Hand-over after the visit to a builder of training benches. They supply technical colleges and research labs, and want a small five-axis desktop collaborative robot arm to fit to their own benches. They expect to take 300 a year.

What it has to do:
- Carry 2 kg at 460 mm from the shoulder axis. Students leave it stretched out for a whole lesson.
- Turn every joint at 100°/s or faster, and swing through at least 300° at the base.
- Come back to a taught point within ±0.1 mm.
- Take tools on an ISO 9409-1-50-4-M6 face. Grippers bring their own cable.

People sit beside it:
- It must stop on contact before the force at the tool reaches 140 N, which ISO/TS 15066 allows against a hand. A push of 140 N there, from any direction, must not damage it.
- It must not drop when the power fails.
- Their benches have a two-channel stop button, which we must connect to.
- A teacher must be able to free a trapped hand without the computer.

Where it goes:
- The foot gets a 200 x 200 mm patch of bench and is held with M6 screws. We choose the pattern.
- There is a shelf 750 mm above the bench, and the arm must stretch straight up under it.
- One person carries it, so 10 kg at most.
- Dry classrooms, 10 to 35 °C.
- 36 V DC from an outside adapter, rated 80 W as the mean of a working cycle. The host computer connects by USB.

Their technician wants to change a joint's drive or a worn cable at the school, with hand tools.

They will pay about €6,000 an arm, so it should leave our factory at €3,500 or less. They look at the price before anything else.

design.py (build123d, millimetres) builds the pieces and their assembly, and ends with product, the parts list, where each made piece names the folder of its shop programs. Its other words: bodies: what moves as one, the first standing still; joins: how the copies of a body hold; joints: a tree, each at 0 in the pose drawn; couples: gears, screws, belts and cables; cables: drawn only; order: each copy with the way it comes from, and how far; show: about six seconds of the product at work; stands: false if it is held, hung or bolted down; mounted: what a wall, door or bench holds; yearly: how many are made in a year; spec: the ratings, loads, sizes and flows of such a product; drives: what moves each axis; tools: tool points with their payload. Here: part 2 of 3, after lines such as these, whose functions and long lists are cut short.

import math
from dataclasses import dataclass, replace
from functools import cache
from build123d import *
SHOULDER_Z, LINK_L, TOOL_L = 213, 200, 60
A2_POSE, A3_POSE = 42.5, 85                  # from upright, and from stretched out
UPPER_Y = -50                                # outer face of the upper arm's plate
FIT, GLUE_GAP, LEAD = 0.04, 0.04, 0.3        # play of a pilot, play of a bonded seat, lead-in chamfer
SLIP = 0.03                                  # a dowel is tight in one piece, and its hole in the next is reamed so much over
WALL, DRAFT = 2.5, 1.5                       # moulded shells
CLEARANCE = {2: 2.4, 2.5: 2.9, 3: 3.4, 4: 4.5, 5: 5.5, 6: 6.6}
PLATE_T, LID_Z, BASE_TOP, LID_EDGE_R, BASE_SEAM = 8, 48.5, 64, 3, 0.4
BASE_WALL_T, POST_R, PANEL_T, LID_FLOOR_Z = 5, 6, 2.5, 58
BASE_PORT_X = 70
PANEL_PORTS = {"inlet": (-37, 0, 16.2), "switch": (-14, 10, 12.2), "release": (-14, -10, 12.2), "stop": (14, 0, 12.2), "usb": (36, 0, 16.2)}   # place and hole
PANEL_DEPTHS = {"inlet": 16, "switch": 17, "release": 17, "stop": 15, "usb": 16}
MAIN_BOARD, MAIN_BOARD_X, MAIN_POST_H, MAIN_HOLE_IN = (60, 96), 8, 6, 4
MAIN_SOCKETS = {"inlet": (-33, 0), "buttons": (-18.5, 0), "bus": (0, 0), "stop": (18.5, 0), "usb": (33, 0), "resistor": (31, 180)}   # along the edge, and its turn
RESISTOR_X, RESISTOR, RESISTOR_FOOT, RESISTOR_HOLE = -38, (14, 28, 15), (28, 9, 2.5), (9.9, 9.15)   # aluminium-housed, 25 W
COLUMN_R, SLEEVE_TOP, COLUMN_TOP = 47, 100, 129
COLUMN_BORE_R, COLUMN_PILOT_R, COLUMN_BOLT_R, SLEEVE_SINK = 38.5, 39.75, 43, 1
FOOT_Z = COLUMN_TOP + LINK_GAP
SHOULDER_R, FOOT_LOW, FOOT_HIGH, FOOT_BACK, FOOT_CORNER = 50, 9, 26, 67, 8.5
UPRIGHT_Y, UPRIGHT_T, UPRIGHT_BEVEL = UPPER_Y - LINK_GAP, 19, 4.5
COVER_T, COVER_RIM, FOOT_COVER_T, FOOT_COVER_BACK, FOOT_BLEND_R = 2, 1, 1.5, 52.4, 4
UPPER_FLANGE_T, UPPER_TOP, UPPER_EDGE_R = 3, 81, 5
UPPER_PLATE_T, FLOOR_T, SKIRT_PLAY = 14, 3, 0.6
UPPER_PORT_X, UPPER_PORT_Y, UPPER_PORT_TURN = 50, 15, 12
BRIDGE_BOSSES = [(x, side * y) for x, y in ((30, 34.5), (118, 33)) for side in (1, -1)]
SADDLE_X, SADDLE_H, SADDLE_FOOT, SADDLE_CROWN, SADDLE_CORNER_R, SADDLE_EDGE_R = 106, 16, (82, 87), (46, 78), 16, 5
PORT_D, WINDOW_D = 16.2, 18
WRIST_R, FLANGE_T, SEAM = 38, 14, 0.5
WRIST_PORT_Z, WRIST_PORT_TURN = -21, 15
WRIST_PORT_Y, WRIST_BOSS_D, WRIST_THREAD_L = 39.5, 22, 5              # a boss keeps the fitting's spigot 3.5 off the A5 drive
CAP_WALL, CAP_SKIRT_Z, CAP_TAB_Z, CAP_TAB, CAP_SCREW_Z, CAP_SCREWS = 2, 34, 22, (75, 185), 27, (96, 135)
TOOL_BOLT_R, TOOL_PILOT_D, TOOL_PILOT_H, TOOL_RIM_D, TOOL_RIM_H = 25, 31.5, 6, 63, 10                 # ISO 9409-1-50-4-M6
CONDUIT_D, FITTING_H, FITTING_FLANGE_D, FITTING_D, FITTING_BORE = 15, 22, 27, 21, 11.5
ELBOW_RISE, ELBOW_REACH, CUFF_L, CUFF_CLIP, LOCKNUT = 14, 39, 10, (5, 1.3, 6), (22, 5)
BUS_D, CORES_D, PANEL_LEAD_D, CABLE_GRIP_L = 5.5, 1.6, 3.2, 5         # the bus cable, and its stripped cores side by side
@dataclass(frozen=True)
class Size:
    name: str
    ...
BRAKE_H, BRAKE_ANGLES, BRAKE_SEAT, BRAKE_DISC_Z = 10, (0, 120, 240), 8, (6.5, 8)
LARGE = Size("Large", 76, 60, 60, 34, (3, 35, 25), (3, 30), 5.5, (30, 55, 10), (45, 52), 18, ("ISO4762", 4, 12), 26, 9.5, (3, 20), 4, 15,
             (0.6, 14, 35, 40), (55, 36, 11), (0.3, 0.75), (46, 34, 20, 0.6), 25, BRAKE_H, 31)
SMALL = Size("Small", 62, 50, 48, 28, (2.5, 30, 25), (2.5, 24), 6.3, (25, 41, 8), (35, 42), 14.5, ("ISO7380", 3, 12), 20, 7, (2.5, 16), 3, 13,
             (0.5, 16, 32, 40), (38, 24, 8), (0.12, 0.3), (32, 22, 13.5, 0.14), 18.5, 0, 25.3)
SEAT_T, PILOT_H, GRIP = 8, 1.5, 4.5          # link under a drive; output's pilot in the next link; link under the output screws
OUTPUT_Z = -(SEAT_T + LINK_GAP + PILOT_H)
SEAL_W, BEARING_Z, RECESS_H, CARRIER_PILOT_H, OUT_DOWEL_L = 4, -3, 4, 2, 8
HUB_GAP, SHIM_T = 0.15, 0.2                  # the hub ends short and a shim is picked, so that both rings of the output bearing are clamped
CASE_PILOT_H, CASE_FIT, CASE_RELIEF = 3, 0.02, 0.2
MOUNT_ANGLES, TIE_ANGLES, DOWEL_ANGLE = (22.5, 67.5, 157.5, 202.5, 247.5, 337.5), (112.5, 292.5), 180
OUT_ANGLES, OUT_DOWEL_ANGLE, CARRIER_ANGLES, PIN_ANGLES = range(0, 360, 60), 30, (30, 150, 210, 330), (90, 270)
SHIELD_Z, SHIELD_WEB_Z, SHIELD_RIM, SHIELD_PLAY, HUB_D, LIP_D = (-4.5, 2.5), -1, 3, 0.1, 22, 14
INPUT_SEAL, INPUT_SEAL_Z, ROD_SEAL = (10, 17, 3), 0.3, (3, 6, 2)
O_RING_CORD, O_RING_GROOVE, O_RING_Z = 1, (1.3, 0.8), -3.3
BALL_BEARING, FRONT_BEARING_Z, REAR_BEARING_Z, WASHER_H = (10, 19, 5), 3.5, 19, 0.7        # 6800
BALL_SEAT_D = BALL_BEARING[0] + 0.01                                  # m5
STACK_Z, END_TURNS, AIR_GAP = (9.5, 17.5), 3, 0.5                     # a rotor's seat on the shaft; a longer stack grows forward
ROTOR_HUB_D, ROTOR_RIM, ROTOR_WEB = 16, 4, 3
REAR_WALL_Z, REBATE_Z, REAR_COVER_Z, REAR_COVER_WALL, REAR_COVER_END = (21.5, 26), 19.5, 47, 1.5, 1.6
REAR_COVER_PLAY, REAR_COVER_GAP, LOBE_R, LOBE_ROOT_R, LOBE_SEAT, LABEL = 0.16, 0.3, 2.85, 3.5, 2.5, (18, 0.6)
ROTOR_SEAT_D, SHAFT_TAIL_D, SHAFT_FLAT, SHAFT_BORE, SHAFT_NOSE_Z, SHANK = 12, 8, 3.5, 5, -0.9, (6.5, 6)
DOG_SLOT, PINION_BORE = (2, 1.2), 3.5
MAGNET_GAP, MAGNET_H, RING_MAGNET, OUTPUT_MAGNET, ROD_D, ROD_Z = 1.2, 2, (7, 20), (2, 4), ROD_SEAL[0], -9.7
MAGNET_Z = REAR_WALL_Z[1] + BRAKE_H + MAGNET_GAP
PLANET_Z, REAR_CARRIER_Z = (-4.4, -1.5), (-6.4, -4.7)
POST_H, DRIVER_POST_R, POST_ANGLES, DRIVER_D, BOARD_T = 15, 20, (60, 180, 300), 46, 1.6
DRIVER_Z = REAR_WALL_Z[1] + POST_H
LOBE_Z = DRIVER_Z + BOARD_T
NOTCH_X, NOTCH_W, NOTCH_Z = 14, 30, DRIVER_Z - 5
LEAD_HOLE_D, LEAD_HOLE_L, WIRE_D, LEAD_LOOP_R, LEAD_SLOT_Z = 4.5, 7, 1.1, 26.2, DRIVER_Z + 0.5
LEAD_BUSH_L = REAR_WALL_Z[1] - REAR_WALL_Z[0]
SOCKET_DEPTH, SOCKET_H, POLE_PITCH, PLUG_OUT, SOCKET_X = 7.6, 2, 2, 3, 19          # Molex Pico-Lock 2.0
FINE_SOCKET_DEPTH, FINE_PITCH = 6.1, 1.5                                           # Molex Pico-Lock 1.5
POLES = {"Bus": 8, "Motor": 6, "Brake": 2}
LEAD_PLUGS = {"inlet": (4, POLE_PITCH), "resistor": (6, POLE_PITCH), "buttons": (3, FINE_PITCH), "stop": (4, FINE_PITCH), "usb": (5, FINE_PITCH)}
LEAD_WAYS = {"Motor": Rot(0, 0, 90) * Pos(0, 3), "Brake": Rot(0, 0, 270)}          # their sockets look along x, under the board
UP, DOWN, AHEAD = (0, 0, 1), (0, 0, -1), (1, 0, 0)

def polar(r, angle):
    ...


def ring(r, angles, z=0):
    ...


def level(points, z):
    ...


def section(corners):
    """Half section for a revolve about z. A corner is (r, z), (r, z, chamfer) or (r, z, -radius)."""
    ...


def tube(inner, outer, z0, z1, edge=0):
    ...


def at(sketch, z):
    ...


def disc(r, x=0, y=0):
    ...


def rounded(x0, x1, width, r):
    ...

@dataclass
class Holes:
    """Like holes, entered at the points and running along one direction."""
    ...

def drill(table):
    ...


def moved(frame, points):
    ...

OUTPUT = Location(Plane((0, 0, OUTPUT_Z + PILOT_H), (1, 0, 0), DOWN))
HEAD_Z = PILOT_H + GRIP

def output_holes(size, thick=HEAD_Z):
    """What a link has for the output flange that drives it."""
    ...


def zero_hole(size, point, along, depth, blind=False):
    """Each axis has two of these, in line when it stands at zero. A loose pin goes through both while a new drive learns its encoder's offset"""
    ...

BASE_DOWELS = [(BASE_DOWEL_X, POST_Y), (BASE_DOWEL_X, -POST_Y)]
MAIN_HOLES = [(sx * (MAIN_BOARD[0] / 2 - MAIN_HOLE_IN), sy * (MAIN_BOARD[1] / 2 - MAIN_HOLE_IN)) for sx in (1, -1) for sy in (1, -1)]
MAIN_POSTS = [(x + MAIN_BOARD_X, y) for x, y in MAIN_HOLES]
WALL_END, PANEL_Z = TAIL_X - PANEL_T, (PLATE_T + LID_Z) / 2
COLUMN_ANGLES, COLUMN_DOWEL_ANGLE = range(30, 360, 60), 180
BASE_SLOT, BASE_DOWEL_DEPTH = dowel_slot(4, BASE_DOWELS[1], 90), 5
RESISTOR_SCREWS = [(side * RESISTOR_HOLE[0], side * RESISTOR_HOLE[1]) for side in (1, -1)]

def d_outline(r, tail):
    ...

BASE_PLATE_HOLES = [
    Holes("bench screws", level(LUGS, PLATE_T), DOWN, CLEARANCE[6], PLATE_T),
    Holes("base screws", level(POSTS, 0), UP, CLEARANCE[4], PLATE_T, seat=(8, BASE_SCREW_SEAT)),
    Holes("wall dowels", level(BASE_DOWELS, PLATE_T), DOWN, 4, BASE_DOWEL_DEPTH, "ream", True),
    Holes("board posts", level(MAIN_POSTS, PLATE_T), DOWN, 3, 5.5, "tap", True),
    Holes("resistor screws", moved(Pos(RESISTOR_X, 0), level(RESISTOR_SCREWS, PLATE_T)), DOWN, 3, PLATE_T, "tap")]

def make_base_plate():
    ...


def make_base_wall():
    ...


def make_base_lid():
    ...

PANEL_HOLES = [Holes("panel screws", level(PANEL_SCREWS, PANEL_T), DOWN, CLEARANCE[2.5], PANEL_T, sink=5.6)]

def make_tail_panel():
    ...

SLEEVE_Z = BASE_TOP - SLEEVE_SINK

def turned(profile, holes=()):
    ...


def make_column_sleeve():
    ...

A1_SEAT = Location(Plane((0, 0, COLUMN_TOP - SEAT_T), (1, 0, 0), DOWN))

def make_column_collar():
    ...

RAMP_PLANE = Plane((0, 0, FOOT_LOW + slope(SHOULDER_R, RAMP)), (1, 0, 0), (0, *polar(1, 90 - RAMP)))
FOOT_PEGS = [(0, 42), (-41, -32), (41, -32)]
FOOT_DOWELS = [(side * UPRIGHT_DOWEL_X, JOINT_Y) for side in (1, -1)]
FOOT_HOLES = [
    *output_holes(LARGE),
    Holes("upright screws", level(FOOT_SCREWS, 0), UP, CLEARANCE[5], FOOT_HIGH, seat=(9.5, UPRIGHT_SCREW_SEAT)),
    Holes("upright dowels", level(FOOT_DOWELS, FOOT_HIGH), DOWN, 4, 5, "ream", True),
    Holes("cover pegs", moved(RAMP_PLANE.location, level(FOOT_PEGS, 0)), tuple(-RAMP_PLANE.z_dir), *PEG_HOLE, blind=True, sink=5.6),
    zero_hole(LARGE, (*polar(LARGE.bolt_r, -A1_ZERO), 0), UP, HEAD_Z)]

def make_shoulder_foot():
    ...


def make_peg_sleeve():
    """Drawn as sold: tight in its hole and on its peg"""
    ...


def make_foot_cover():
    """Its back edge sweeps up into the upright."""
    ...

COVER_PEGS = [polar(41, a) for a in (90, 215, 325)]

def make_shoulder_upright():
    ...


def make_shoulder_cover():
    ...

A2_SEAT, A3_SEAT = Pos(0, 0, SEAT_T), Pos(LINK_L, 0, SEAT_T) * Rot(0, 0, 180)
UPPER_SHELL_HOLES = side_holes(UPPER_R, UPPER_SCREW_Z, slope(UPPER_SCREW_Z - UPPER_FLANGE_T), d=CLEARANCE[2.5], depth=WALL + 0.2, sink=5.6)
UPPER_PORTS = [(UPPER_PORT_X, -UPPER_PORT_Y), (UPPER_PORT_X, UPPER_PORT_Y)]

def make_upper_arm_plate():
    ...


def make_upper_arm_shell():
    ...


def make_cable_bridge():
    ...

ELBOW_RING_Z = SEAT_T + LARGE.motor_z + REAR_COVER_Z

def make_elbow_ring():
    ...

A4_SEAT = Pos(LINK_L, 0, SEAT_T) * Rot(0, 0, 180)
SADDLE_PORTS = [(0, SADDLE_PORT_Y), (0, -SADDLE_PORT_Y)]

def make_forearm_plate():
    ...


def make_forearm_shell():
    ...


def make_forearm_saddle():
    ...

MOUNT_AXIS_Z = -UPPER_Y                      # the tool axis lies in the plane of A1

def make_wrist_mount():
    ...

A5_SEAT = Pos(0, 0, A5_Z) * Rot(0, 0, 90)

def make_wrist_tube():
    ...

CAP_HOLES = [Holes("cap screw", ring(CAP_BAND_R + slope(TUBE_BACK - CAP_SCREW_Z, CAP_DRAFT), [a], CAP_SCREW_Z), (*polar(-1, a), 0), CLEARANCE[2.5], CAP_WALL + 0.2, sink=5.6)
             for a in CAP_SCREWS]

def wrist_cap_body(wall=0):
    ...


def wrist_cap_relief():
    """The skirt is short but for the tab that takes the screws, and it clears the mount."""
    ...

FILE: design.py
@cache
def wrist_cap_moulding():
    with BuildPart() as cap:
        add(wrist_cap_body())
        add(wrist_cap_body(CAP_WALL), mode=Mode.SUBTRACT)
        add(wrist_cap_relief(), mode=Mode.SUBTRACT)
    return cap.part


def make_wrist_cap():
    with BuildPart() as cap:
        add(wrist_cap_moulding())
        drill(CAP_HOLES)
    return cap.part


TOOL_FLANGE_PROFILE = [(0, PILOT_H), ((SMALL.seal[0] + FIT) / 2, PILOT_H), ((SMALL.seal[0] + FIT) / 2, 0, LEAD), (WRIST_R, 0, 0.4), (WRIST_R, FLANGE_T - TOOL_RIM_H, 0.8),
                       (TOOL_RIM_D / 2, FLANGE_T - TOOL_RIM_H), (TOOL_RIM_D / 2, FLANGE_T, 0.8),
                       (TOOL_PILOT_D / 2, FLANGE_T, 0.5), (TOOL_PILOT_D / 2, FLANGE_T - TOOL_PILOT_H), (0, FLANGE_T - TOOL_PILOT_H)]
TOOL_FLANGE_HOLES = [
    Holes("output screws", moved(OUTPUT, ring(SMALL.out_r, OUT_ANGLES, OUTPUT_Z + PILOT_H - FLANGE_T)), DOWN, CLEARANCE[3], FLANGE_T - PILOT_H, seat=(6, FLANGE_T - HEAD_Z)),
    Holes("output dowel", output_holes(SMALL)[1].points, UP, SMALL.dowel[0] + SLIP, 4.5, "ream", True),
    Holes("ISO 9409 tool screws", ring(TOOL_BOLT_R, range(45, 360, 90), FLANGE_T), DOWN, 6, 9, "tap", True, sink=6 + 2 * LEAD),
    Holes("ISO 9409 tool dowel", ring(TOOL_BOLT_R, [0], FLANGE_T), DOWN, 6, 7, "ream", True),
    zero_hole(SMALL, (0, -SMALL.bolt_r, 0), UP, FLANGE_T)]


def make_tool_flange():
    return turned(TOOL_FLANGE_PROFILE, TOOL_FLANGE_HOLES)


# ================================================================ joint drives: made pieces, all
def gear_housing_profile(size):
    seal, outer, spigot = size.seal[1] / 2, size.bearing[1] / 2, (size.spigot_d - FIT) / 2
    lip, seal_back, floor = size.seal[0] / 2 + 1.2, SEAL_W - SEAT_T, size.case_z - CASE_RELIEF
    return [(seal, -SEAT_T, LEAD), (spigot, -SEAT_T, LEAD), (spigot, 0), (size.case_d / 2, 0, LEAD), (size.case_d / 2, size.rim_z, LEAD),
            (size.pilot_r, size.rim_z, LEAD), (size.pilot_r, floor), (outer, floor, 0.5), (outer, BEARING_Z), (lip, BEARING_Z), (lip, seal_back), (seal, seal_back)]


def flange_holes(size, z, along, depth, tapped=False):
    """The ring of holes that runs through gear housing, reducer and motor housing."""
    thread = size.bolt[0]
    return [Holes("mounting screws", ring(size.bolt_r, MOUNT_ANGLES, z), along, CLEARANCE[thread], depth),
            Holes("tie screws", ring(size.bolt_r, TIE_ANGLES, z), along, *((thread, depth, "tap") if tapped else (CLEARANCE[thread], depth))),
            Holes("dowel", ring(size.bolt_r, [DOWEL_ANGLE], z), along, size.dowel[0], depth, "ream")]


def gear_housing_holes(size):
    return flange_holes(size, size.rim_z, DOWN, size.rim_z, tapped=True)


def make_gear_housing(size):
    return turned(gear_housing_profile(size), gear_housing_holes(size))


def output_flange_profile(size):
    hub, floor, end = size.bearing[0] / 2, OUTPUT_Z + RECESS_H, size.bearing_back - CARRIER_PILOT_H - HUB_GAP
    return [(0, floor), (size.recess_d / 2, floor), (size.recess_d / 2, OUTPUT_Z, LEAD), (size.seal[0] / 2, OUTPUT_Z, LEAD), (size.seal[0] / 2, BEARING_Z - 0.5, 0.6),
            (size.out_r + 0.4, BEARING_Z - 0.5), (size.out_r + 0.4, BEARING_Z), (hub, BEARING_Z), (hub, end, 0.5), (0, end)]


def output_flange_holes(size):
    floor, end = OUTPUT_Z + RECESS_H, size.bearing_back - CARRIER_PILOT_H - HUB_GAP
    return [Holes("link screws", ring(size.out_r, OUT_ANGLES, OUTPUT_Z), UP, size.out_screw[1], BEARING_Z - OUTPUT_Z, "tap"),
            Holes("link dowel", ring(size.out_r, [OUT_DOWEL_ANGLE], OUTPUT_Z), UP, size.dowel[0], OUT_DOWEL_L / 2, "ream", True),
            Holes("carrier screws", ring(size.carrier_r, CARRIER_ANGLES, floor), UP, CLEARANCE[size.carrier_bolt[0]], end - floor),
            Holes("drive pins", ring(size.carrier_r, PIN_ANGLES, floor), UP, size.drive_pin + SLIP, end - floor, "ream")]


def make_output_flange(size):
    return turned(output_flange_profile(size), output_flange_holes(size))


def shield_profile(size):
    """Centres the motor on the reducer and shuts the grease in. The wave washer keeps it forward, on the reducer's step."""
    r, front, back, (_, outer, width) = (size.shield_d - FIT) / 2, SHIELD_Z[0], SHIELD_Z[1] - SHIELD_PLAY, BALL_BEARING
    rim, root, hub, seal = size.shield_d / 2 - SHIELD_RIM, size.shield_d / 2 - O_RING_GROOVE[1], FRONT_BEARING_Z + width, INPUT_SEAL[1] / 2
    groove = [(r, O_RING_Z), (root, O_RING_Z), (root, O_RING_Z + O_RING_GROOVE[0]), (r, O_RING_Z + O_RING_GROOVE[0])]
    return [(LIP_D / 2, SHIELD_WEB_Z), (rim, SHIELD_WEB_Z), (rim, front, LEAD), (r, front, LEAD), *groove, (r, back, LEAD), (HUB_D / 2, back), (HUB_D / 2, hub, LEAD),
            (outer / 2, hub, LEAD), (outer / 2, FRONT_BEARING_Z), (seal, FRONT_BEARING_Z, 0.2), (seal, INPUT_SEAL_Z), (LIP_D / 2, INPUT_SEAL_Z)]


def make_bearing_shield(size):
    return turned(shield_profile(size))


def motor_housing_profile(size):
    case, motor, seat = size.case_d / 2, size.motor_d / 2, (size.stator[0] + GLUE_GAP) / 2
    rebate, pocket, floor = motor - REAR_COVER_WALL - REAR_COVER_PLAY / 2, BALL_BEARING[1] / 2, REAR_BEARING_Z + BALL_BEARING[2] + WASHER_H
    return [(size.shield_d / 2, 0, LEAD), (case, 0, LEAD), (case, size.flange_t, LEAD), (motor, size.flange_t), (motor, REBATE_Z), (rebate, REBATE_Z),
            (rebate, REAR_WALL_Z[1], LEAD), (LIP_D / 2, REAR_WALL_Z[1]), (LIP_D / 2, floor), (pocket, floor), (pocket, REAR_BEARING_Z, LEAD),
            (seat - 1, REAR_BEARING_Z), (seat - 1, STACK_Z[1]), (seat, STACK_Z[1]), (seat, SHIELD_Z[1], 0.5), (size.shield_d / 2, SHIELD_Z[1])]


def winding_room(size):
    """Inner and outer radius of the groove that takes the stator's rear end turns."""
    return HUB_D / 2, (size.stator[0] + GLUE_GAP) / 2 - 1


def post_threads(z, depth):
    return Holes("board posts", ring(DRIVER_POST_R, POST_ANGLES, z), DOWN, 2, depth, "tap", True)


def motor_housing_holes(size):
    back, wall = REAR_WALL_Z[1], REAR_WALL_Z[1] - REAR_WALL_Z[0]
    return [*flange_holes(size, 0, UP, size.flange_t),
            Holes("brake screws", ring(size.brake[2], BRAKE_ANGLES, back), DOWN, 2, wall, "tap"),
            Holes("motor leads", moved(LEAD_WAYS["Motor"], [(size.lead_r, 0, back)]), DOWN, LEAD_HOLE_D, LEAD_HOLE_L, blind=True),
            *[post_threads(back, wall)] * (not size.post_z)]


def make_motor_housing(size):
    inner, outer = winding_room(size)
    with BuildPart() as housing:
        revolve(section(motor_housing_profile(size)), Axis.Z)
        revolve(section(tube(2 * inner, 2 * outer, REAR_BEARING_Z, REAR_WALL_Z[0])), Axis.Z, mode=Mode.SUBTRACT)
        drill(motor_housing_holes(size))
    return housing.part


def rear_cover_profile(size):
    outer, inner, rim = size.motor_d / 2, size.motor_d / 2 - REAR_COVER_WALL, REBATE_Z + REAR_COVER_GAP
    return [(inner, rim, LEAD), (outer, rim), (outer, REAR_COVER_Z, 0.6), (0, REAR_COVER_Z), (0, LOBE_Z), (inner, LOBE_Z)]


def board_room(size):
    """The room over the driver board, between three lobes that clamp the board on its posts."""
    with BuildSketch() as room:
        Circle(size.motor_d / 2 - REAR_COVER_WALL - 0.4)
        with PolarLocations(DRIVER_POST_R + 10, len(POST_ANGLES), POST_ANGLES[0]):
            SlotCenterToCenter(20, 2 * LOBE_R, mode=Mode.SUBTRACT)
        offset(amount=-LOBE_ROOT_R)
        offset(amount=LOBE_ROOT_R)
    return room.sketch


REAR_COVER_HOLES = [Holes("cover screws", ring(DRIVER_POST_R, POST_ANGLES, REAR_COVER_Z), DOWN, 2.2, REAR_COVER_Z - LOBE_Z, seat=(4, LOBE_SEAT))]


def plug_notch():
    return rounded(NOTCH_X, NOTCH_X + NOTCH_W, NOTCH_W, 3.5)


def lead_slots(size):
    """Where the leads' loops stand out beyond the cover, its skirt is slotted from the rim."""
    return [frame * rounded(NOTCH_X, NOTCH_X + NOTCH_W, POLE_PITCH * POLES[kind] + 6, 3.5) for kind, frame in LEAD_WAYS.items() if LEAD_LOOP_R > size.motor_d / 2]


def make_rear_cover(size):
    with BuildPart() as cover:
        revolve(section(rear_cover_profile(size)), Axis.Z)
        extrude(at(board_room(size), LOBE_Z), REAR_COVER_Z - REAR_COVER_END - LOBE_Z, mode=Mode.SUBTRACT)
        extrude(at(plug_notch(), NOTCH_Z), REAR_COVER_Z, mode=Mode.SUBTRACT)
        for slot in lead_slots(size):
            extrude(slot, LEAD_SLOT_Z, mode=Mode.SUBTRACT)
        extrude(at(disc(LABEL[0] / 2), REAR_COVER_Z), -LABEL[1], mode=Mode.SUBTRACT)       # for the type label, or on A3 the elbow ring
        drill(REAR_COVER_HOLES)
    return cover.part


SHAFT_END, SHAFT_COLLAR_Z, SHAFT_TAIL_Z = MAGNET_Z + MAGNET_H, FRONT_BEARING_Z + BALL_BEARING[2], REAR_BEARING_Z + BALL_BEARING[2]
SHANK_Z = SHAFT_NOSE_Z + SHANK[1]
ROD_SEAL_Z = SHANK_Z + ROD_SEAL[2]
SHAFT_PROFILE = [(SHANK[0] / 2, SHAFT_NOSE_Z, LEAD), (BALL_SEAT_D / 2, SHAFT_NOSE_Z, LEAD), (BALL_SEAT_D / 2, SHAFT_COLLAR_Z),
                 ((ROTOR_SEAT_D - GLUE_GAP) / 2, SHAFT_COLLAR_Z, LEAD), ((ROTOR_SEAT_D - GLUE_GAP) / 2, STACK_Z[1]), (7, STACK_Z[1]), (7, STACK_Z[1] + 1),
                 (ROTOR_SEAT_D / 2, STACK_Z[1] + 1), (ROTOR_SEAT_D / 2, REAR_BEARING_Z), (BALL_SEAT_D / 2, REAR_BEARING_Z), (BALL_SEAT_D / 2, SHAFT_TAIL_Z, LEAD),
                 ((SHAFT_TAIL_D - FIT) / 2, SHAFT_TAIL_Z), ((SHAFT_TAIL_D - FIT) / 2, MAGNET_Z), ((RING_MAGNET[0] - GLUE_GAP) / 2, MAGNET_Z),
                 ((RING_MAGNET[0] - GLUE_GAP) / 2, SHAFT_END, LEAD), (SHAFT_BORE / 2, SHAFT_END), (SHAFT_BORE / 2, ROD_SEAL_Z), (ROD_SEAL[1] / 2, ROD_SEAL_Z),
                 (ROD_SEAL[1] / 2, SHANK_Z + 0.25), (SHANK[0] / 2, SHANK_Z)]
FLAT_Z = REAR_WALL_Z[1] + 3


def make_rotor_shaft():
    with BuildPart() as shaft:
        revolve(section(SHAFT_PROFILE), Axis.Z)
        with Locations((SHAFT_FLAT, 0, FLAT_Z)):            # drives the brake disc
            Box(2, SHAFT_TAIL_D, MAGNET_Z - FLAT_Z, align=(Align.MIN, Align.CENTER, Align.MIN), mode=Mode.SUBTRACT)
        with Locations((0, 0, SHAFT_NOSE_Z)):               # drives the pinion by its dogs
            Box(ROTOR_SEAT_D, *DOG_SLOT, align=(Align.CENTER, Align.CENTER, Align.MIN), mode=Mode.SUBTRACT)
    return shaft.part


ROD_PROFILE = [(0, ROD_Z), (ROD_D / 2, ROD_Z, LEAD), (ROD_D / 2, MAGNET_Z), ((OUTPUT_MAGNET[0] - GLUE_GAP) / 2, MAGNET_Z),
               ((OUTPUT_MAGNET[0] - GLUE_GAP) / 2, SHAFT_END, LEAD), (0, SHAFT_END)]


def make_encoder_rod():
    """Carries the output's angle through the hollow motor shaft to the driver board."""
    return turned(ROD_PROFILE)


def make_driver_board():
    with BuildPart() as board:
        with BuildSketch():
            Circle(DRIVER_D / 2)
            with Locations(*(polar(DRIVER_POST_R, a) for a in POST_ANGLES)):
                Circle(1.1, mode=Mode.SUBTRACT)
        extrude(amount=BOARD_T)
    return board.part


def make_interface_board():
    with BuildPart() as board:
        with BuildSketch():
            RectangleRounded(*MAIN_BOARD, 3)
            with Locations(*MAIN_HOLES):
                Circle(1.6, mode=Mode.SUBTRACT)
        extrude(amount=BOARD_T)
    return board.part


# ================================================================ joint drives: bought units, all
def make_bearing_ring(bore, outside, width, inner, crossed):
    """One ring of a bearing; the outer one carries the rollers or balls."""
    mid, half, z = (bore + outside) / 4, (outside - bore) * (0.04 if crossed else 0.09), width / 2
    reach = width * 0.3 if crossed else half * 1.6
    if inner:
        land = mid - half
        return turned([(bore / 2, 0, LEAD), (land, 0), (land, z - reach + half), (mid - reach, z), (land, z + reach - half), (land, width), (bore / 2, width, LEAD)])
    land, reach = mid + half, reach - 0.03
    return turned([(land, 0), (outside / 2, 0, LEAD), (outside / 2, width, LEAD), (land, width), (land, z + reach - half), (mid, z + reach),
                   (mid - reach, z), (mid, z - reach), (land, z - reach + half)])


def make_lip_seal(bore, outside, width):
    """Its open side, at the top, looks at the grease. Drawn as sold: oversize for its seat, and its lip undersize."""
    shaft, outer, skin = bore / 2, outside / 2 + 0.1, min(1.2, (outside - bore) / 5)
    return turned([(shaft + skin / 4, 0), (outer, 0), (outer, width, LEAD), (outer - skin, width), (outer - skin, width / 4), (shaft + skin, width / 4),
                   (shaft + skin, 0.8 * width), (shaft + skin / 3, 0.8 * width), (shaft - skin / 6, 0.65 * width)])


def o_ring_bore(size):
    return size.shield_d - 2 * O_RING_CORD


def make_o_ring(size):
    with BuildPart() as o_ring:
        Torus((o_ring_bore(size) + O_RING_CORD) / 2, O_RING_CORD / 2)
    return o_ring.part


def shim_sizes(size):
    return size.bearing[1] - 6, size.bearing[1]


def make_bearing_shim(size):
    bore, outside = shim_sizes(size)
    return turned(tube(bore, outside - 0.1, size.bearing_back, size.bearing_back + SHIM_T))


def make_reducer_case(size):
    """The ring of pins that the cycloidal discs roll in. Its pilot centres it in the gear housing, and its nose clamps the output bearing."""
    bore, nose, pilot, front, back = size.shield_d / 2 - 1, size.bearing[1] / 2 - CASE_RELIEF, size.pilot_r - CASE_FIT / 2, size.bearing_back + SHIM_T, size.motor_z
    with BuildPart() as case:
        revolve(section([(nose - 2.3, front), (nose, front, LEAD), (nose, size.case_z), (pilot, size.case_z, LEAD), (pilot, size.rim_z), (size.case_d / 2, size.rim_z, LEAD),
                         (size.case_d / 2, back, LEAD), (size.shield_d / 2, back, 0.5), (size.shield_d / 2, back + SHIELD_Z[0]), (bore, back + SHIELD_Z[0]),
                         (bore, size.case_z + 1.7), (nose - 2.3, size.case_z + 1.7)]), Axis.Z)
        with BuildSketch(Plane.XY.offset(size.case_z + 1.7)):
            with PolarLocations(bore, size.gears[3]):
                Circle(1)
        extrude(amount=back + REAR_CARRIER_Z[0] - size.case_z - 1.7)
        drill(flange_holes(size, back, DOWN, back - size.rim_z))
    return case.part


def carrier_threads(size):
    front = size.bearing_back - CARRIER_PILOT_H
    return Holes("carrier screws", ring(size.carrier_r, CARRIER_ANGLES, front), UP, size.carrier_bolt[0], OUTPUT_Z + RECESS_H + size.carrier_bolt[1] + 1 - front, "tap")


def make_reducer_carrier(size):
    """Output carrier, with the two cycloidal discs and the three planets on their cranks."""
    module, pinion, planet, _ = size.gears
    front, pilot, back = size.bearing_back - CARRIER_PILOT_H, (size.bearing[0] - FIT) / 2, size.motor_z
    first, last, centres = size.case_z + 2, back + REAR_CARRIER_Z[0] - 0.3, module * (pinion + planet) / 2
    flange, thick = size.out_r + 1, (last - first - 0.3) / 2
    with BuildPart() as carrier:
        revolve(section([(0, front), (pilot, front, LEAD), (pilot, size.bearing_back), (flange, size.bearing_back), (flange, first - 0.3), (pilot - 1, first - 0.3),
                         (pilot - 1, back + REAR_CARRIER_Z[0]), (centres + 5, back + REAR_CARRIER_Z[0]), (centres + 5, back + REAR_CARRIER_Z[1]), (0, back + REAR_CARRIER_Z[1])]), Axis.Z)
        for z, throw in ((first, 0.5), (last - thick, -0.5)):
            extrude(at(disc(size.shield_d / 2 - 2.55, throw), z), thick)
        for x, y, _ in ring(centres, (0, 120, 240)):
            extrude(at(disc(2.5, x, y), back + REAR_CARRIER_Z[1]), PLANET_Z[0] - REAR_CARRIER_Z[1])
            extrude(at(disc(module * planet / 2 - 0.1, x, y), back + PLANET_Z[0]), PLANET_Z[1] - PLANET_Z[0])
        with Locations(*ring(size.carrier_r, PIN_ANGLES, front)):
            add(turned([(0, 0), (0, -5), (size.drive_pin / 2, -5, LEAD), (size.drive_pin / 2, 0)]))
        extrude(at(disc((ROD_D + GLUE_GAP) / 2), back + ROD_Z), -ROD_Z, mode=Mode.SUBTRACT)
        drill([carrier_threads(size)])
    return carrier.part


def make_reducer_pinion(size):
    """Its shank is bonded into the rotor shaft, and two dogs take the torque."""
    pitch_r, shank, end = size.gears[0] * size.gears[1] / 2, (SHANK[0] - GLUE_GAP) / 2, SHANK_Z - 0.8
    with BuildPart() as pinion:
        revolve(section([(0, PLANET_Z[0]), (pitch_r, PLANET_Z[0], LEAD), (pitch_r, SHAFT_NOSE_Z), (shank, SHAFT_NOSE_Z), (shank, end, LEAD), (0, end)]), Axis.Z)
        with BuildSketch(Plane.XY.offset(SHAFT_NOSE_Z)):
            Circle(pitch_r)
            Rectangle(ROTOR_SEAT_D, DOG_SLOT[0] - 2 * GLUE_GAP, mode=Mode.INTERSECT)
        extrude(amount=DOG_SLOT[1] - 0.2)
        extrude(at(disc(PINION_BORE / 2), PLANET_Z[0]), end - PLANET_Z[0], mode=Mode.SUBTRACT)
    return pinion.part


def make_stator(size):
    (outer, bore), (front, back) = (d / 2 for d in size.stator[:2]), size.stack_z
    with BuildPart() as stator:
        revolve(section([(bore, front), (bore + 0.6, front), (bore + 0.6, front - END_TURNS, 1), (outer - 1.5, front - END_TURNS, 1), (outer - 1.5, front), (outer, front),
                         (outer, back, LEAD), (outer - 1.5, back), (outer - 1.5, back + END_TURNS, 1), (bore + 0.6, back + END_TURNS, 1), (bore + 0.6, back), (bore, back)]), Axis.Z)
        with BuildSketch():                                   # the gaps between its twelve coils
            with PolarLocations(outer - 2.5, 12, 15):
                Rectangle(outer - bore, 0.8, align=(Align.MAX, Align.CENTER))
        extrude(amount=back + END_TURNS, mode=Mode.SUBTRACT)
    return stator.part


def make_rotor(size):
    outer, (front, back) = size.stator[1] - 2 * AIR_GAP, size.stack_z
    with BuildPart() as rotor:
        revolve(section(tube(ROTOR_SEAT_D, outer, front, back, LEAD)), Axis.Z)
        if front < STACK_Z[0]:                                # a cup, whose rim reaches over the front bearing
            hub, rim, floor = ROTOR_HUB_D / 2, outer / 2 - ROTOR_RIM, back - ROTOR_WEB
            revolve(section([(0, front), (rim, front), (rim, floor), (hub, floor), (hub, STACK_Z[0]), (0, STACK_Z[0])]), Axis.Z, mode=Mode.SUBTRACT)
        with BuildSketch():                                   # the gaps between its ten magnets
            with PolarLocations(outer / 2, 10, 9):
                Rectangle(4, 1)
        extrude(amount=STACK_Z[1], mode=Mode.SUBTRACT)
    return rotor.part


def make_wave_washer():
    return turned(tube(15.8, BALL_BEARING[1] - 0.4, 0, WASHER_H))


def brake_threads(size):
    """The large brake carries the driver board's posts on its back."""
    return [post_threads(BRAKE_H, 4)] * bool(size.post_z)


def make_brake_body(size):
    """Coil, springs, armature and end plate."""
    (outside, d, screw_r, _), (low, high) = size.brake, BRAKE_DISC_Z
    bore = SHAFT_TAIL_D / 2 + 2
    return turned([(bore, 0), (outside / 2, 0, LEAD), (outside / 2, BRAKE_H, LEAD), (bore, BRAKE_H), (bore, high + 0.05), (d / 2 + 0.2, high + 0.05), (d / 2 + 0.2, low - 0.05), (bore, low - 0.05)],
                  [Holes("screws", ring(screw_r, BRAKE_ANGLES, BRAKE_H), DOWN, 2.2, BRAKE_H, seat=(4, BRAKE_H - BRAKE_SEAT)), *brake_threads(size)])


def make_brake_disc(size):
    d, (low, high) = size.brake[1], BRAKE_DISC_Z
    hub, start = SHAFT_TAIL_D / 2 + 1.7, FLAT_Z - REAR_WALL_Z[1] + 0.5
    with BuildPart() as friction:
        revolve(section([(0, start), (hub, start), (hub, low), (d / 2, low), (d / 2, high), (hub, high), (hub, BRAKE_H - 0.5), (0, BRAKE_H - 0.5)]), Axis.Z)
        extrude(d_outline(SHAFT_TAIL_D / 2, SHAFT_FLAT + 0.02), BRAKE_H, mode=Mode.SUBTRACT)
    return friction.part


def make_magnet(bore, outside):
    return turned(tube(bore, outside, MAGNET_Z, MAGNET_Z + MAGNET_H))


def make_braking_resistor():
    """A thermostat is potted in with its winding; the base plate is its heat sink."""
    (width, length, height), (span, foot, thick) = RESISTOR, RESISTOR_FOOT
    with BuildPart() as resistor:
        Box(width, length, height, align=(Align.CENTER, Align.CENTER, Align.MIN))
        fillet(resistor.edges().filter_by(Axis.Y).group_by(Axis.Z)[-1], 4)
        with Locations(*[(side * span / 4, side * (length - foot) / 2) for side in (1, -1)]):
            Box(span / 2, foot, thick, align=(Align.CENTER, Align.CENTER, Align.MIN))
        drill([Holes("screws", level(RESISTOR_SCREWS, thick), DOWN, 3.2, thick)])
    return resistor.part


PLUG_IN, PLUG_Z, BARB, CONTACT_Z = 5, (0.3, 1.7), 0.35, 1.1


def plug_outline(poles, pitch, play):
    half = (pitch * poles + 1) / 2 + play
    side = [(-PLUG_IN, half - 0.4), (-PLUG_IN + 1, half), (-3.5, half), (-2 + play, half + BARB), (-2 + play, half), (0, half)]
    with BuildSketch() as outline:
        Polygon(*((x, -y) for x, y in side), *side[::-1], align=None)
    return outline.sketch


def make_socket(poles, pitch=POLE_PITCH):
    """Its mouth is at x = 0 and looks along +x; a rib keys the plug."""
    with BuildPart() as socket:
        Box(SOCKET_DEPTH if pitch == POLE_PITCH else FINE_SOCKET_DEPTH, pitch * poles + 4, SOCKET_H, align=(Align.MAX, Align.CENTER, Align.MIN))
        extrude(at(plug_outline(poles, pitch, 0.03), PLUG_Z[0]), PLUG_Z[1] - PLUG_Z[0], mode=Mode.SUBTRACT)
        with Locations((0, poles / 2, PLUG_Z[0])):
            Box(PLUG_IN, 0.6, 0.4, align=(Align.MAX, Align.CENTER, Align.MIN))
    return socket.part


def make_plug(poles, pitch=POLE_PITCH):
    with BuildPart() as plug:
        extrude(at(plug_outline(poles, pitch, 0), PLUG_Z[0]), PLUG_Z[1] - PLUG_Z[0])
        with Locations((0, poles / 2, PLUG_Z[0])):
            Box(PLUG_IN, 0.7, 0.45, align=(Align.MAX, Align.CENTER, Align.MIN), mode=Mode.SUBTRACT)
        with Locations((0, 0, CONTACT_Z)):
            Box(PLUG_OUT, pitch * poles + 2.5, SOCKET_H, align=(Align.MIN, Align.CENTER, Align.CENTER))
    return plug.part


# ================================================================ conduit fittings, sockets and fasteners
def hexagon(flats):
    with BuildSketch() as sketch:
        RegularPolygon(flats / 2, 6, major_radius=False)
    return sketch.sketch


def cuff_corners(z):
    """The ribbed push-in end that grips a conduit, up to z."""
    r, conduit = FITTING_D / 2, CONDUIT_D / 2 + 0.2
    return [(r, z - 6.5), (r - 0.8, z - 6.5), (r - 0.8, z - 5.5), (r + 0.4, z - 5.5), (r + 0.4, z - 3.5), (r - 0.5, z - 3.5), (r - 0.5, z, 1),
            (conduit, z), (conduit, z - CUFF_L), (FITTING_BORE / 2, z - CUFF_L)]


def cuff_clips(frame, z):
    """The two lugs that are pressed to let the conduit go."""
    width, proud, length = CUFF_CLIP
    with Locations(*[frame * Pos(side * FITTING_D / 2, 0, z - 1.5) for side in (1, -1)]):
        Box(2 * proud, width, length, align=(Align.CENTER, Align.CENTER, Align.MAX))

def make_straight_fitting():
    flange = FITTING_FLANGE_D / 2
    with BuildPart() as fitting:
        revolve(section([(FITTING_BORE / 2, -8), (8, -8, 0.8), (8, 0), (flange, 0), (flange, 2, 0.6), (FITTING_D / 2 + 1.2, 2), *cuff_corners(FITTING_H)]), Axis.Z)
        cuff_clips(Pos(), FITTING_H)
    return fitting.part


def make_elbow_fitting(thread_l):
    """Its thread points to -z and its conduit leaves along +x."""
    r, outlet = FITTING_D / 2, Plane((0, 0, ELBOW_RISE), (0, 1, 0), (1, 0, 0))
    with BuildPart() as fitting:
        revolve(section([(0, -thread_l), (8, -thread_l, 0.8), (8, 0), (r + 0.3, 0), (r + 0.3, ELBOW_RISE + r + 0.3, -r - 0.1), (0, ELBOW_RISE + r + 0.3)]), Axis.Z)
        add(outlet * turned([(0, 0), (r - 0.7, 0), (r - 0.7, ELBOW_REACH - 20), (r, ELBOW_REACH - 18), *cuff_corners(ELBOW_REACH)[:-1], (0, ELBOW_REACH - CUFF_L)]))
        cuff_clips(outlet.location, ELBOW_REACH)
        extrude(at(disc(FITTING_BORE / 2), -thread_l), thread_l + ELBOW_RISE, mode=Mode.SUBTRACT)
        extrude(outlet * disc(FITTING_BORE / 2), ELBOW_REACH, mode=Mode.SUBTRACT)
        extrude(outlet * disc(FITTING_BORE / 2 + 0.5), ELBOW_REACH / 2, mode=Mode.SUBTRACT)
        with Locations((0, 0, ELBOW_RISE)):
            Sphere(FITTING_BORE / 2 + 2.5, mode=Mode.SUBTRACT)
    return fitting.part


def make_cable_grip():
    """Slit rubber plug behind a fitting's cuff; it takes the pull off the plugs. Its bore is drawn as squeezed"""
    return turned(tube(BUS_D, FITTING_BORE + 0.3, -CABLE_GRIP_L, 0, 0.5))


def make_lead_bush():
    return turned(tube(LEAD_HOLE_D - 1, LEAD_HOLE_D - GLUE_GAP, -LEAD_BUSH_L, 0, 0.2))


def make_window_bush():
    """Slit, so that it goes round a cable; its collar stands on z = 0, and its barb snaps out under the plate"""
    r, bore, under = WINDOW_D / 2 - 0.1, WINDOW_D / 2 - 0.9, -FLOOR_T - 0.1
    with BuildPart() as bush:
        revolve(section([(bore, under - 2), (r - 0.2, under - 2), (r + 0.5, under), (r, under), (r, 0), (r + 1.5, 0), (r + 1.5, 1), (bore, 1, LEAD)]), Axis.Z)
        Box(WINDOW_D, 3, WINDOW_D, align=(Align.MIN, Align.CENTER, Align.CENTER), mode=Mode.SUBTRACT)
    return bush.part


def make_nut(d, flats, height):
    with BuildPart() as nut:
        extrude(hexagon(flats), height)
        extrude(disc(d / 2), height, mode=Mode.SUBTRACT)
    return nut.part


def make_panel_part(thread, flange, flange_h, length, body, mouth, button=0):
    """A round panel socket or switch: its flange stands on z = 0, its thread and body point to -z."""
    front = [(mouth / 2, flange_h), (mouth / 2, flange_h + button), (0, flange_h + button)] if button else [(mouth / 2, flange_h), (mouth / 2, -7), (0, -7)]
    return turned([(0, -length), (body / 2, -length), (body / 2, -8), (thread / 2, -8), (thread / 2, 0), (flange / 2, 0), (flange / 2, flange_h, 0.4), *front])


def post_depth(height):
    return min(5, height - 1)


def make_post(d, flats, height, stud):
    """Male and female spacer."""
    with BuildPart() as post:
        extrude(hexagon(flats), height)
        extrude(disc(d / 2), -stud)
        extrude(at(disc(d / 2), height), -post_depth(height), mode=Mode.SUBTRACT)
    return post.part


HEADS = {"ISO4762": {2: (3.8, 2, 1.5), 2.5: (4.5, 2.5, 2), 3: (5.5, 3, 2.5), 4: (7, 4, 3), 5: (8.5, 5, 4)},
         "ISO10642": {2.5: (5.6, 1.55, 1.5)},
         "ISO7380": {3: (5.7, 1.65, 2), 6: (10.5, 3.3, 4)},
         "TAPPING": {2.9: (5.5, 2.4, 2)}}


@cache
def make_screw(standard, d, length):
    head, height, key = HEADS[standard][d]
    shank, top = [(0, -length), (d / 2, -length, 0.12 * d)], height
    if standard == "ISO10642":
        corners, top = [(d / 2, -height), (head / 2, 0)], 0
    elif standard == "ISO7380":
        corners = [(d / 2, 0), (head / 2, 0), (head / 2, 0.15 * height), (0.42 * head, 0.62 * height), (0.25 * head, height)]
    else:
        corners = [(d / 2, 0), (head / 2, 0), (head / 2, height, (0.1 if standard == "ISO4762" else 0.4) * height)]
    with BuildPart() as screw:
        revolve(section([*shank, *corners, (0, top)]), Axis.Z)
        extrude(at(hexagon(key), top), -0.55 * height, mode=Mode.SUBTRACT)
    return screw.part


@cache
def make_dowel(d, length):
    return turned([(0, 0), (d / 2, 0, 0.1 * d), (d / 2, length, 0.1 * d), (0, length)])


# ================================================================ where the links stand
def pitched(origin, y, angle, z_way):
    """A link's frame on a pitch axis: x leans from upright by the angle."""
    along = polar(1, angle)
    return Location(Plane((origin.X, y, origin.Z), (along[1], 0, along[0]), (0, z_way, 0)))


FOOT = Pos(0, 0, FOOT_Z)
UPRIGHT = pitched(Vector(0, 0, SHOULDER_Z), UPRIGHT_Y, 90, -1)
UPPER = pitched(UPRIGHT.position, UPPER_Y, A2_POSE, 1)
FORE = pitched((UPPER * A3_SEAT).position, UPRIGHT_Y, A2_POSE + A3_POSE, -1)
MOUNT = pitched((FORE * A4_SEAT).position, UPPER_Y, 90, 1)
WRIST = Pos((MOUNT * Pos(0, 0, MOUNT_AXIS_Z)).position)
TOOL = WRIST * Pos(0, 0, FLANGE_T - TOOL_L) * Rot(180, 0, 0)
SADDLE = FORE * Pos(SADDLE_X, 0) * Rot(180, 0, 0)
PANEL = Location(Plane((WALL_END, 0, PANEL_Z), (0, 1, 0), (1, 0, 0)))
MAIN = Pos(MAIN_BOARD_X, 0, PLATE_T + MAIN_POST_H)
FLIP = Rot(180, 0, 0)
MAIN_SOCKET_X = MAIN_BOARD[0] / 2 - 1
MAIN_MOUTHS = {name: MAIN * Rot(0, 0, turn) * Pos(MAIN_SOCKET_X, y, BOARD_T) for name, (y, turn) in MAIN_SOCKETS.items()}
PANEL_PLACES = {name: PANEL * Pos(x, y, PANEL_T) for name, (x, y, _) in PANEL_PORTS.items()}
RESISTOR_PLACE = Pos(RESISTOR_X, 0, PLATE_T)
BASE_FITTING = Pos(BASE_PORT_X, 0, BASE_TOP)
UPPER_FITTINGS = [UPPER * Pos(x, y, UPPER_TOP) * Rot(0, 0, turn - UPPER_PORT_TURN) for (x, y), turn in zip(UPPER_PORTS, (180, 0))]
SADDLE_FITTINGS = [SADDLE * Pos(x, y, SADDLE_H) for x, y in SADDLE_PORTS]
WRIST_FITTING = WRIST * Location(Plane((0, WRIST_PORT_Y, WRIST_PORT_Z), (polar(1, WRIST_PORT_TURN)[1], 0, polar(1, WRIST_PORT_TURN)[0]), (0, 1, 0)))
STRAIGHT_CUFF, ELBOW_CUFF = Pos(0, 0, FITTING_H - CUFF_L), Location(Plane((ELBOW_REACH - CUFF_L, 0, ELBOW_RISE), (0, 1, 0), (1, 0, 0)))
GRIPS = {"Cable grip-1": ("Straight fitting-1", BASE_FITTING * STRAIGHT_CUFF), "Cable grip-2": ("Elbow fitting-1", UPPER_FITTINGS[0] * ELBOW_CUFF),
         "Cable grip-3": ("Elbow fitting-2", UPPER_FITTINGS[1] * ELBOW_CUFF), "Cable grip-4": ("Straight fitting-2", SADDLE_FITTINGS[0] * STRAIGHT_CUFF),
         "Cable grip-5": ("Straight fitting-3", SADDLE_FITTINGS[1] * STRAIGHT_CUFF), "Cable grip-6": ("Wrist fitting-1", WRIST_FITTING * ELBOW_CUFF)}
FOOT_COVER, SHOULDER_COVER = FOOT * RAMP_PLANE.location, UPRIGHT * Pos(0, 0, UPRIGHT_T - COVER_T)


@dataclass
class Drive:
    name: str
    size: Size
    seat: Location       # of its housing
    out: Location        # of its output flange
    rides: str           # the body that carries its housing
    turns: str           # the body on its output

    @property
    def motor(self):
        return self.seat * Pos(0, 0, self.size.motor_z)

    def mouths(self, kind):
        """The bus comes in at one socket and goes on at another: the first stands on the board, and all others hang under it."""
        under = self.motor * LEAD_WAYS.get(kind, Pos()) * Pos(SOCKET_X, 0, DRIVER_Z) * FLIP
        return [self.motor * Pos(SOCKET_X, 0, LOBE_Z), under] if kind == "Bus" else [under]

    def names(self, piece, each=1):
        """The copies of a piece that belong to this drive; a name in small letters is a piece of its size."""
        own = piece[0].islower()
        first = each * [d.name for d in DRIVES if not own or d.size is self.size].index(self.name)
        return [f"{self.size.name + ' ' if own else ''}{piece}-{first + k + 1}" for k in range(each)]


# Both A2 and A3 ride in the upper arm, so no wire enters the shoulder.
DRIVES = [Drive("A1", LARGE, A1_SEAT, FOOT * OUTPUT, "base", "shoulder"),
          Drive("A2", LARGE, UPPER * A2_SEAT, UPRIGHT * OUTPUT, "upper arm", "shoulder"),
          Drive("A3", LARGE, UPPER * A3_SEAT, FORE * OUTPUT, "upper arm", "forearm"),
          Drive("A4", SMALL, FORE * A4_SEAT, MOUNT * OUTPUT, "forearm", "wrist"),
          Drive("A5", SMALL, WRIST * A5_SEAT, TOOL * OUTPUT, "wrist", "flange")]
A1, A2, A3, A4, A5 = DRIVES
BIG, LITTLE = DRIVES[:3], DRIVES[3:]


def spread(piece, frames, places=(Pos(),)):
    return [frame * place * piece for frame in frames for place in places]


def seats(drives):
    return [d.seat for d in drives]


def outs(drives):
    return [d.out for d in drives]


def motors(drives):
    return [d.motor for d in drives]


def standing(points, turn=Rot()):
    return [Pos(*p) * turn for p in points]


def heads(table, lift=0):
    """Where the screws of these holes bear."""
    return [place * Pos(0, 0, (holes.seat[1] if holes.seat else 0) - lift) * FLIP for holes in table for place in holes.places()]


def mounting_screws(drives):
    size = drives[0].size
    return spread(make_screw("ISO4762", *size.bolt[:2]), motors(drives), standing(ring(size.bolt_r, MOUNT_ANGLES, size.flange_t)))


def tie_screws(drives):
    size = drives[0].size
    return spread(make_screw("ISO4762", *size.bolt[::2]), motors(drives), standing(ring(size.bolt_r, TIE_ANGLES, size.flange_t)))


def carrier_screws(drives):
    size = drives[0].size
    return spread(make_screw("ISO4762", *size.carrier_bolt), outs(drives), standing(ring(size.carrier_r, CARRIER_ANGLES, OUTPUT_Z + RECESS_H), FLIP))


def output_screws(drives):
    size = drives[0].size
    return spread(make_screw(*size.out_screw), outs(drives), standing(ring(size.out_r, OUT_ANGLES, OUTPUT_Z - GRIP), FLIP))


def driver_posts(drives):
    size = drives[0].size
    return spread(make_post(2, 3.5, POST_H - size.post_z, 3), motors(drives), standing(ring(DRIVER_POST_R, POST_ANGLES, REAR_WALL_Z[1] + size.post_z)))


def o_rings(drives):
    return spread(make_o_ring(drives[0].size), motors(drives), [Pos(0, 0, O_RING_Z + O_RING_GROOVE[0] / 2)])


def case_dowels(drives):
    size = drives[0].size
    return spread(make_dowel(*size.dowel), seats(drives), standing(ring(size.bolt_r, [DOWEL_ANGLE], (size.motor_z - size.dowel[1]) / 2)))


def output_dowels(drives):
    size = drives[0].size
    return spread(make_dowel(size.dowel[0], OUT_DOWEL_L), outs(drives), standing(ring(size.out_r, [OUT_DOWEL_ANGLE], OUTPUT_Z - OUT_DOWEL_L / 2)))


if __name__ == "__main__":
    ball_inner, ball_outer = (make_bearing_ring(*BALL_BEARING, inner, False) for inner in (True, False))
    ball_places, roller_place, brake_place = standing([(0, 0, FRONT_BEARING_Z), (0, 0, REAR_BEARING_Z)]), [Pos(0, 0, BEARING_Z)], [Pos(0, 0, REAR_WALL_Z[1])]
    cuffs = [cuff for _, cuff in GRIPS.values()]
    bus_mouths, motor_mouths, brake_mouths = ([mouth for d in DRIVES for mouth in d.mouths(kind)] for kind in ("Bus", "Motor", "Brake"))
    bus_mouths.append(MAIN_MOUTHS["bus"])
    shell_screw, flush_screw, tapping_screw = make_screw("ISO10642", 2.5, 8), make_screw("ISO10642", 2.5, 6), make_screw("TAPPING", 2.9, 9.5)
    under_panel = Pos(0, 0, -PANEL_T) * FLIP
    assembly = Compound(children=[
        Pos() * make_base_plate(),  # Base plate-1
        Pos() * make_base_wall(),  # Base wall-1
        Pos() * make_base_lid(),  # Base lid-1
        PANEL * make_tail_panel(),  # Tail panel-1
        Pos() * make_column_sleeve(),  # Column sleeve-1
        Pos() * make_column_collar(),  # Column collar-1
        FOOT * make_shoulder_foot(),  # Shoulder foot-1
        FOOT_COVER * make_foot_cover(),  # Foot cover-1
        UPRIGHT * make_shoulder_upright(),  # Shoulder upright-1
        SHOULDER_COVER * make_shoulder_cover(),  # Shoulder cover-1
        UPPER * make_upper_arm_plate(),  # Upper arm plate-1
        UPPER * make_upper_arm_shell(),  # Upper arm shell-1
        UPPER * make_cable_bridge(),  # Cable bridge-1
        UPPER * Pos(LINK_L, 0, ELBOW_RING_Z) * make_elbow_ring(),  # Elbow ring-1
        FORE * make_forearm_plate(),  # Forearm plate-1
        FORE * make_forearm_shell(),  # Forearm shell-1
        SADDLE * make_forearm_saddle(),  # Forearm saddle-1
        MOUNT * make_wrist_mount(),  # Wrist mount-1
        WRIST * make_wrist_tube(),  # Wrist tube-1
        WRIST * make_wrist_cap(),  # Wrist cap-1
        TOOL * make_tool_flange(),  # Tool flange-1
        MAIN * make_interface_board(),  # Interface board-1

        *spread(make_gear_housing(LARGE), seats(BIG)),  # Large gear housing
        *spread(make_output_flange(LARGE), outs(BIG)),  # Large output flange
        *spread(make_bearing_shield(LARGE), motors(BIG)),  # Large bearing shield
        *spread(make_motor_housing(LARGE), motors(BIG)),  # Large motor housing
        *spread(make_rear_cover(LARGE), motors(BIG)),  # Large rear cover
        *spread(make_lip_seal(*LARGE.seal, SEAL_W), seats(BIG), [Pos(0, 0, -SEAT_T)]),  # Large lip seal
        *o_rings(BIG),  # Large shield O-ring
        *spread(make_bearing_ring(*LARGE.bearing, True, True), outs(BIG), roller_place),  # Large roller bearing inner ring
        *spread(make_bearing_ring(*LARGE.bearing, False, True), seats(BIG), roller_place),  # Large roller bearing outer ring
        *spread(make_reducer_case(LARGE), seats(BIG)),  # Large reducer case
        *spread(make_reducer_carrier(LARGE), outs(BIG)),  # Large reducer carrier
        *spread(make_reducer_pinion(LARGE), motors(BIG)),  # Large reducer pinion
        *spread(make_stator(LARGE), motors(BIG)),  # Large stator
        *spread(make_rotor(LARGE), motors(BIG)),  # Large rotor
        *spread(make_bearing_shim(LARGE), seats(BIG)),  # Large bearing shim
        *spread(make_brake_body(LARGE), motors(BIG), brake_place),  # Large brake body
        *spread(make_brake_disc(LARGE), motors(BIG), brake_place),  # Large brake disc
        *driver_posts(BIG),  # Large driver post
        *mounting_screws(BIG),  # Large mounting screw
        *tie_screws(BIG),  # Large tie screw
        *carrier_screws(BIG),  # Large carrier screw
        *output_screws(BIG),  # Large output screw
        *case_dowels(BIG),  # Large case dowel
        *output_dowels(BIG),  # Large output dowel

        *spread(make_gear_housing(SMALL), seats(LITTLE)),  # Small gear housing
        *spread(make_output_flange(SMALL), outs(LITTLE)),  # Small output flange
        *spread(make_bearing_shield(SMALL), motors(LITTLE)),  # Small bearing shield
        *spread(make_motor_housing(SMALL), motors(LITTLE)),  # Small motor housing
        *spread(make_rear_cover(SMALL), motors(LITTLE)),  # Small rear cover
        *spread(make_lip_seal(*SMALL.seal, SEAL_W), seats(LITTLE), [Pos(0, 0, -SEAT_T)]),  # Small lip seal
        *o_rings(LITTLE),  # Small shield O-ring
        *spread(make_bearing_ring(*SMALL.bearing, True, True), outs(LITTLE), roller_place),  # Small roller bearing inner ring
        *spread(make_bearing_ring(*SMALL.bearing, False, True), seats(LITTLE), roller_place),  # Small roller bearing outer ring
        *spread(make_reducer_case(SMALL), seats(LITTLE)),  # Small reducer case
        *spread(make_reducer_carrier(SMALL), outs(LITTLE)),  # Small reducer carrier
        *spread(make_reducer_pinion(SMALL), motors(LITTLE)),  # Small reducer pinion
        *spread(make_stator(SMALL), motors(LITTLE)),  # Small stator
        *spread(make_rotor(SMALL), motors(LITTLE)),  # Small rotor
        *spread(make_bearing_shim(SMALL), seats(LITTLE)),  # Small bearing shim
        *spread(make_brake_body(SMALL), motors(LITTLE), brake_place),  # Small brake body
        *spread(make_brake_disc(SMALL), motors(LITTLE), brake_place),  # Small brake disc
        *driver_posts(LITTLE),  # Small driver post
        *mounting_screws(LITTLE),  # Small mounting screw
        *tie_screws(LITTLE),  # Small tie screw
        *carrier_screws(LITTLE),  # Small carrier screw
        *output_screws(LITTLE),  # Small output screw
        *case_dowels(LITTLE),  # Small case dowel
        *output_dowels(LITTLE),  # Small output dowel

        *spread(make_rotor_shaft(), motors(DRIVES)),  # Rotor shaft
        *spread(ball_inner, motors(DRIVES), ball_places),  # Ball bearing inner ring
        *spread(ball_outer, motors(DRIVES), ball_places),  # Ball bearing outer ring
        *spread(make_wave_washer(), motors(DRIVES), [Pos(0, 0, SHAFT_TAIL_Z)]),  # Wave washer
        *spread(make_lip_seal(*INPUT_SEAL), motors(DRIVES), [Pos(0, 0, INPUT_SEAL_Z + INPUT_SEAL[2]) * FLIP]),  # Input seal
        *spread(make_lip_seal(*ROD_SEAL), motors(DRIVES), [Pos(0, 0, ROD_SEAL_Z) * FLIP]),  # Rod seal
        *[d.motor * LEAD_WAYS["Motor"] * Pos(d.size.lead_r, 0, REAR_WALL_Z[1]) * make_lead_bush() for d in DRIVES],  # Lead bush
        *[d.motor * Pos(*p) * make_screw("ISO4762", 2, 12) for d in DRIVES for p in ring(d.size.brake[2], BRAKE_ANGLES, REAR_WALL_Z[1] + BRAKE_SEAT)],  # Brake screw
        *spread(make_magnet(*RING_MAGNET), motors(DRIVES)),  # Motor encoder ring
        *spread(make_encoder_rod(), motors(DRIVES)),  # Encoder rod
        *spread(make_magnet(*OUTPUT_MAGNET), motors(DRIVES)),  # Output encoder magnet
        *spread(make_driver_board(), motors(DRIVES), [Pos(0, 0, DRIVER_Z)]),  # Driver board
        *spread(make_screw("ISO4762", 2, 6), motors(DRIVES), heads(REAR_COVER_HOLES)),  # Rear cover screw
        *spread(make_socket(POLES["Bus"]), bus_mouths),  # Bus socket
        *spread(make_plug(POLES["Bus"]), bus_mouths),  # Bus plug
        *spread(make_socket(POLES["Motor"]), motor_mouths),  # Motor socket
        *spread(make_plug(POLES["Motor"]), motor_mouths),  # Motor plug
        *spread(make_socket(POLES["Brake"]), brake_mouths),  # Brake socket
        *spread(make_plug(POLES["Brake"]), brake_mouths),  # Brake plug
        MAIN_MOUTHS["inlet"] * make_socket(*LEAD_PLUGS["inlet"]),  # Socket-1
        MAIN_MOUTHS["inlet"] * make_plug(*LEAD_PLUGS["inlet"]),  # Plug-1
        MAIN_MOUTHS["resistor"] * make_socket(*LEAD_PLUGS["resistor"]),  # Resistor lead socket-1
        MAIN_MOUTHS["resistor"] * make_plug(*LEAD_PLUGS["resistor"]),  # Resistor lead plug-1
        MAIN_MOUTHS["buttons"] * make_socket(*LEAD_PLUGS["buttons"]),  # Panel lead socket-1
        MAIN_MOUTHS["buttons"] * make_plug(*LEAD_PLUGS["buttons"]),  # Panel lead plug-1
        MAIN_MOUTHS["stop"] * make_socket(*LEAD_PLUGS["stop"]),  # Stop lead socket-1
        MAIN_MOUTHS["stop"] * make_plug(*LEAD_PLUGS["stop"]),  # Stop lead plug-1
        MAIN_MOUTHS["usb"] * make_socket(*LEAD_PLUGS["usb"]),  # Host lead socket-1
        MAIN_MOUTHS["usb"] * make_plug(*LEAD_PLUGS["usb"]),  # Host lead plug-1

        *spread(make_screw("ISO7380", 6, PLATE_T), heads(BASE_PLATE_HOLES[:1])),  # Bench screw
        *spread(make_screw("ISO4762", 4, 50), heads(BASE_PLATE_HOLES[1:2])),  # Base screw
        *spread(make_dowel(4, 8), standing(level(BASE_DOWELS, PLATE_T - BASE_DOWEL_DEPTH) + level(BASE_DOWELS, LID_Z - BASE_DOWEL_DEPTH))),  # Base dowel
        *spread(make_screw("ISO4762", 4, 50), standing(ring(COLUMN_BOLT_R, COLUMN_ANGLES, LID_FLOOR_Z), FLIP)),  # Column screw
        *spread(make_dowel(3, 8), standing([(*polar(COLUMN_BOLT_R, COLUMN_DOWEL_ANGLE), z - 4) for z in (SLEEVE_Z, SLEEVE_TOP)])),  # Column dowel
        *spread(make_post(3, 5.5, MAIN_POST_H, 4), standing(level(MAIN_POSTS, PLATE_T))),  # Interface post
        *spread(make_screw("ISO7380", 3, 6), [MAIN], standing(level(MAIN_HOLES, BOARD_T))),  # Interface screw
        RESISTOR_PLACE * make_braking_resistor(),  # Braking resistor-1
        *spread(make_screw("ISO4762", 3, 8), [RESISTOR_PLACE], standing(level(RESISTOR_SCREWS, RESISTOR_FOOT[2]))),  # Resistor screw
        *spread(flush_screw, [PANEL], heads(PANEL_HOLES)),  # Panel screw
        PANEL_PLACES["inlet"] * make_panel_part(16, 19, 2, PANEL_DEPTHS["inlet"], 13, 12.5),  # Power inlet-1
        PANEL_PLACES["switch"] * make_panel_part(12, 14, 1.5, PANEL_DEPTHS["switch"], 10, 9, 0.8),  # Power switch-1
        PANEL_PLACES["release"] * make_panel_part(12, 14, 1.5, PANEL_DEPTHS["release"], 10, 9, -0.5),  # Brake release button-1
        PANEL_PLACES["stop"] * make_panel_part(12, 15, 2, PANEL_DEPTHS["stop"], 10, 9),  # Stop socket-1
        PANEL_PLACES["usb"] * make_panel_part(16, 19, 2, PANEL_DEPTHS["usb"], 14, 10),  # USB socket-1
        PANEL_PLACES["inlet"] * under_panel * make_nut(16, 19, 3),  # Inlet nut-1
        *spread(make_nut(12, 14, 2.5), [PANEL_PLACES[name] for name in ("switch", "release", "stop")], [under_panel]),  # Panel nut
        PANEL_PLACES["usb"] * under_panel * make_nut(16, 19, 3),  # USB nut-1
        *spread(make_screw("ISO4762", 5, 25), [FOOT], heads(FOOT_HOLES[2:3])),  # Upright screw
        *spread(make_dowel(4, 10), [FOOT], standing(level(FOOT_DOWELS, FOOT_HIGH - 5))),  # Upright dowel
        *spread(make_peg_sleeve(), [*(FOOT_COVER * Pos(*p) for p in FOOT_PEGS), *(SHOULDER_COVER * Pos(*p) for p in COVER_PEGS)]),  # Peg sleeve
        *spread(shell_screw, [UPPER], heads(UPPER_SHELL_HOLES)),  # Upper shell screw
        *spread(tapping_screw, [UPPER], standing(level(BRIDGE_BOSSES, UPPER_TOP - WALL), FLIP)),  # Bridge screw
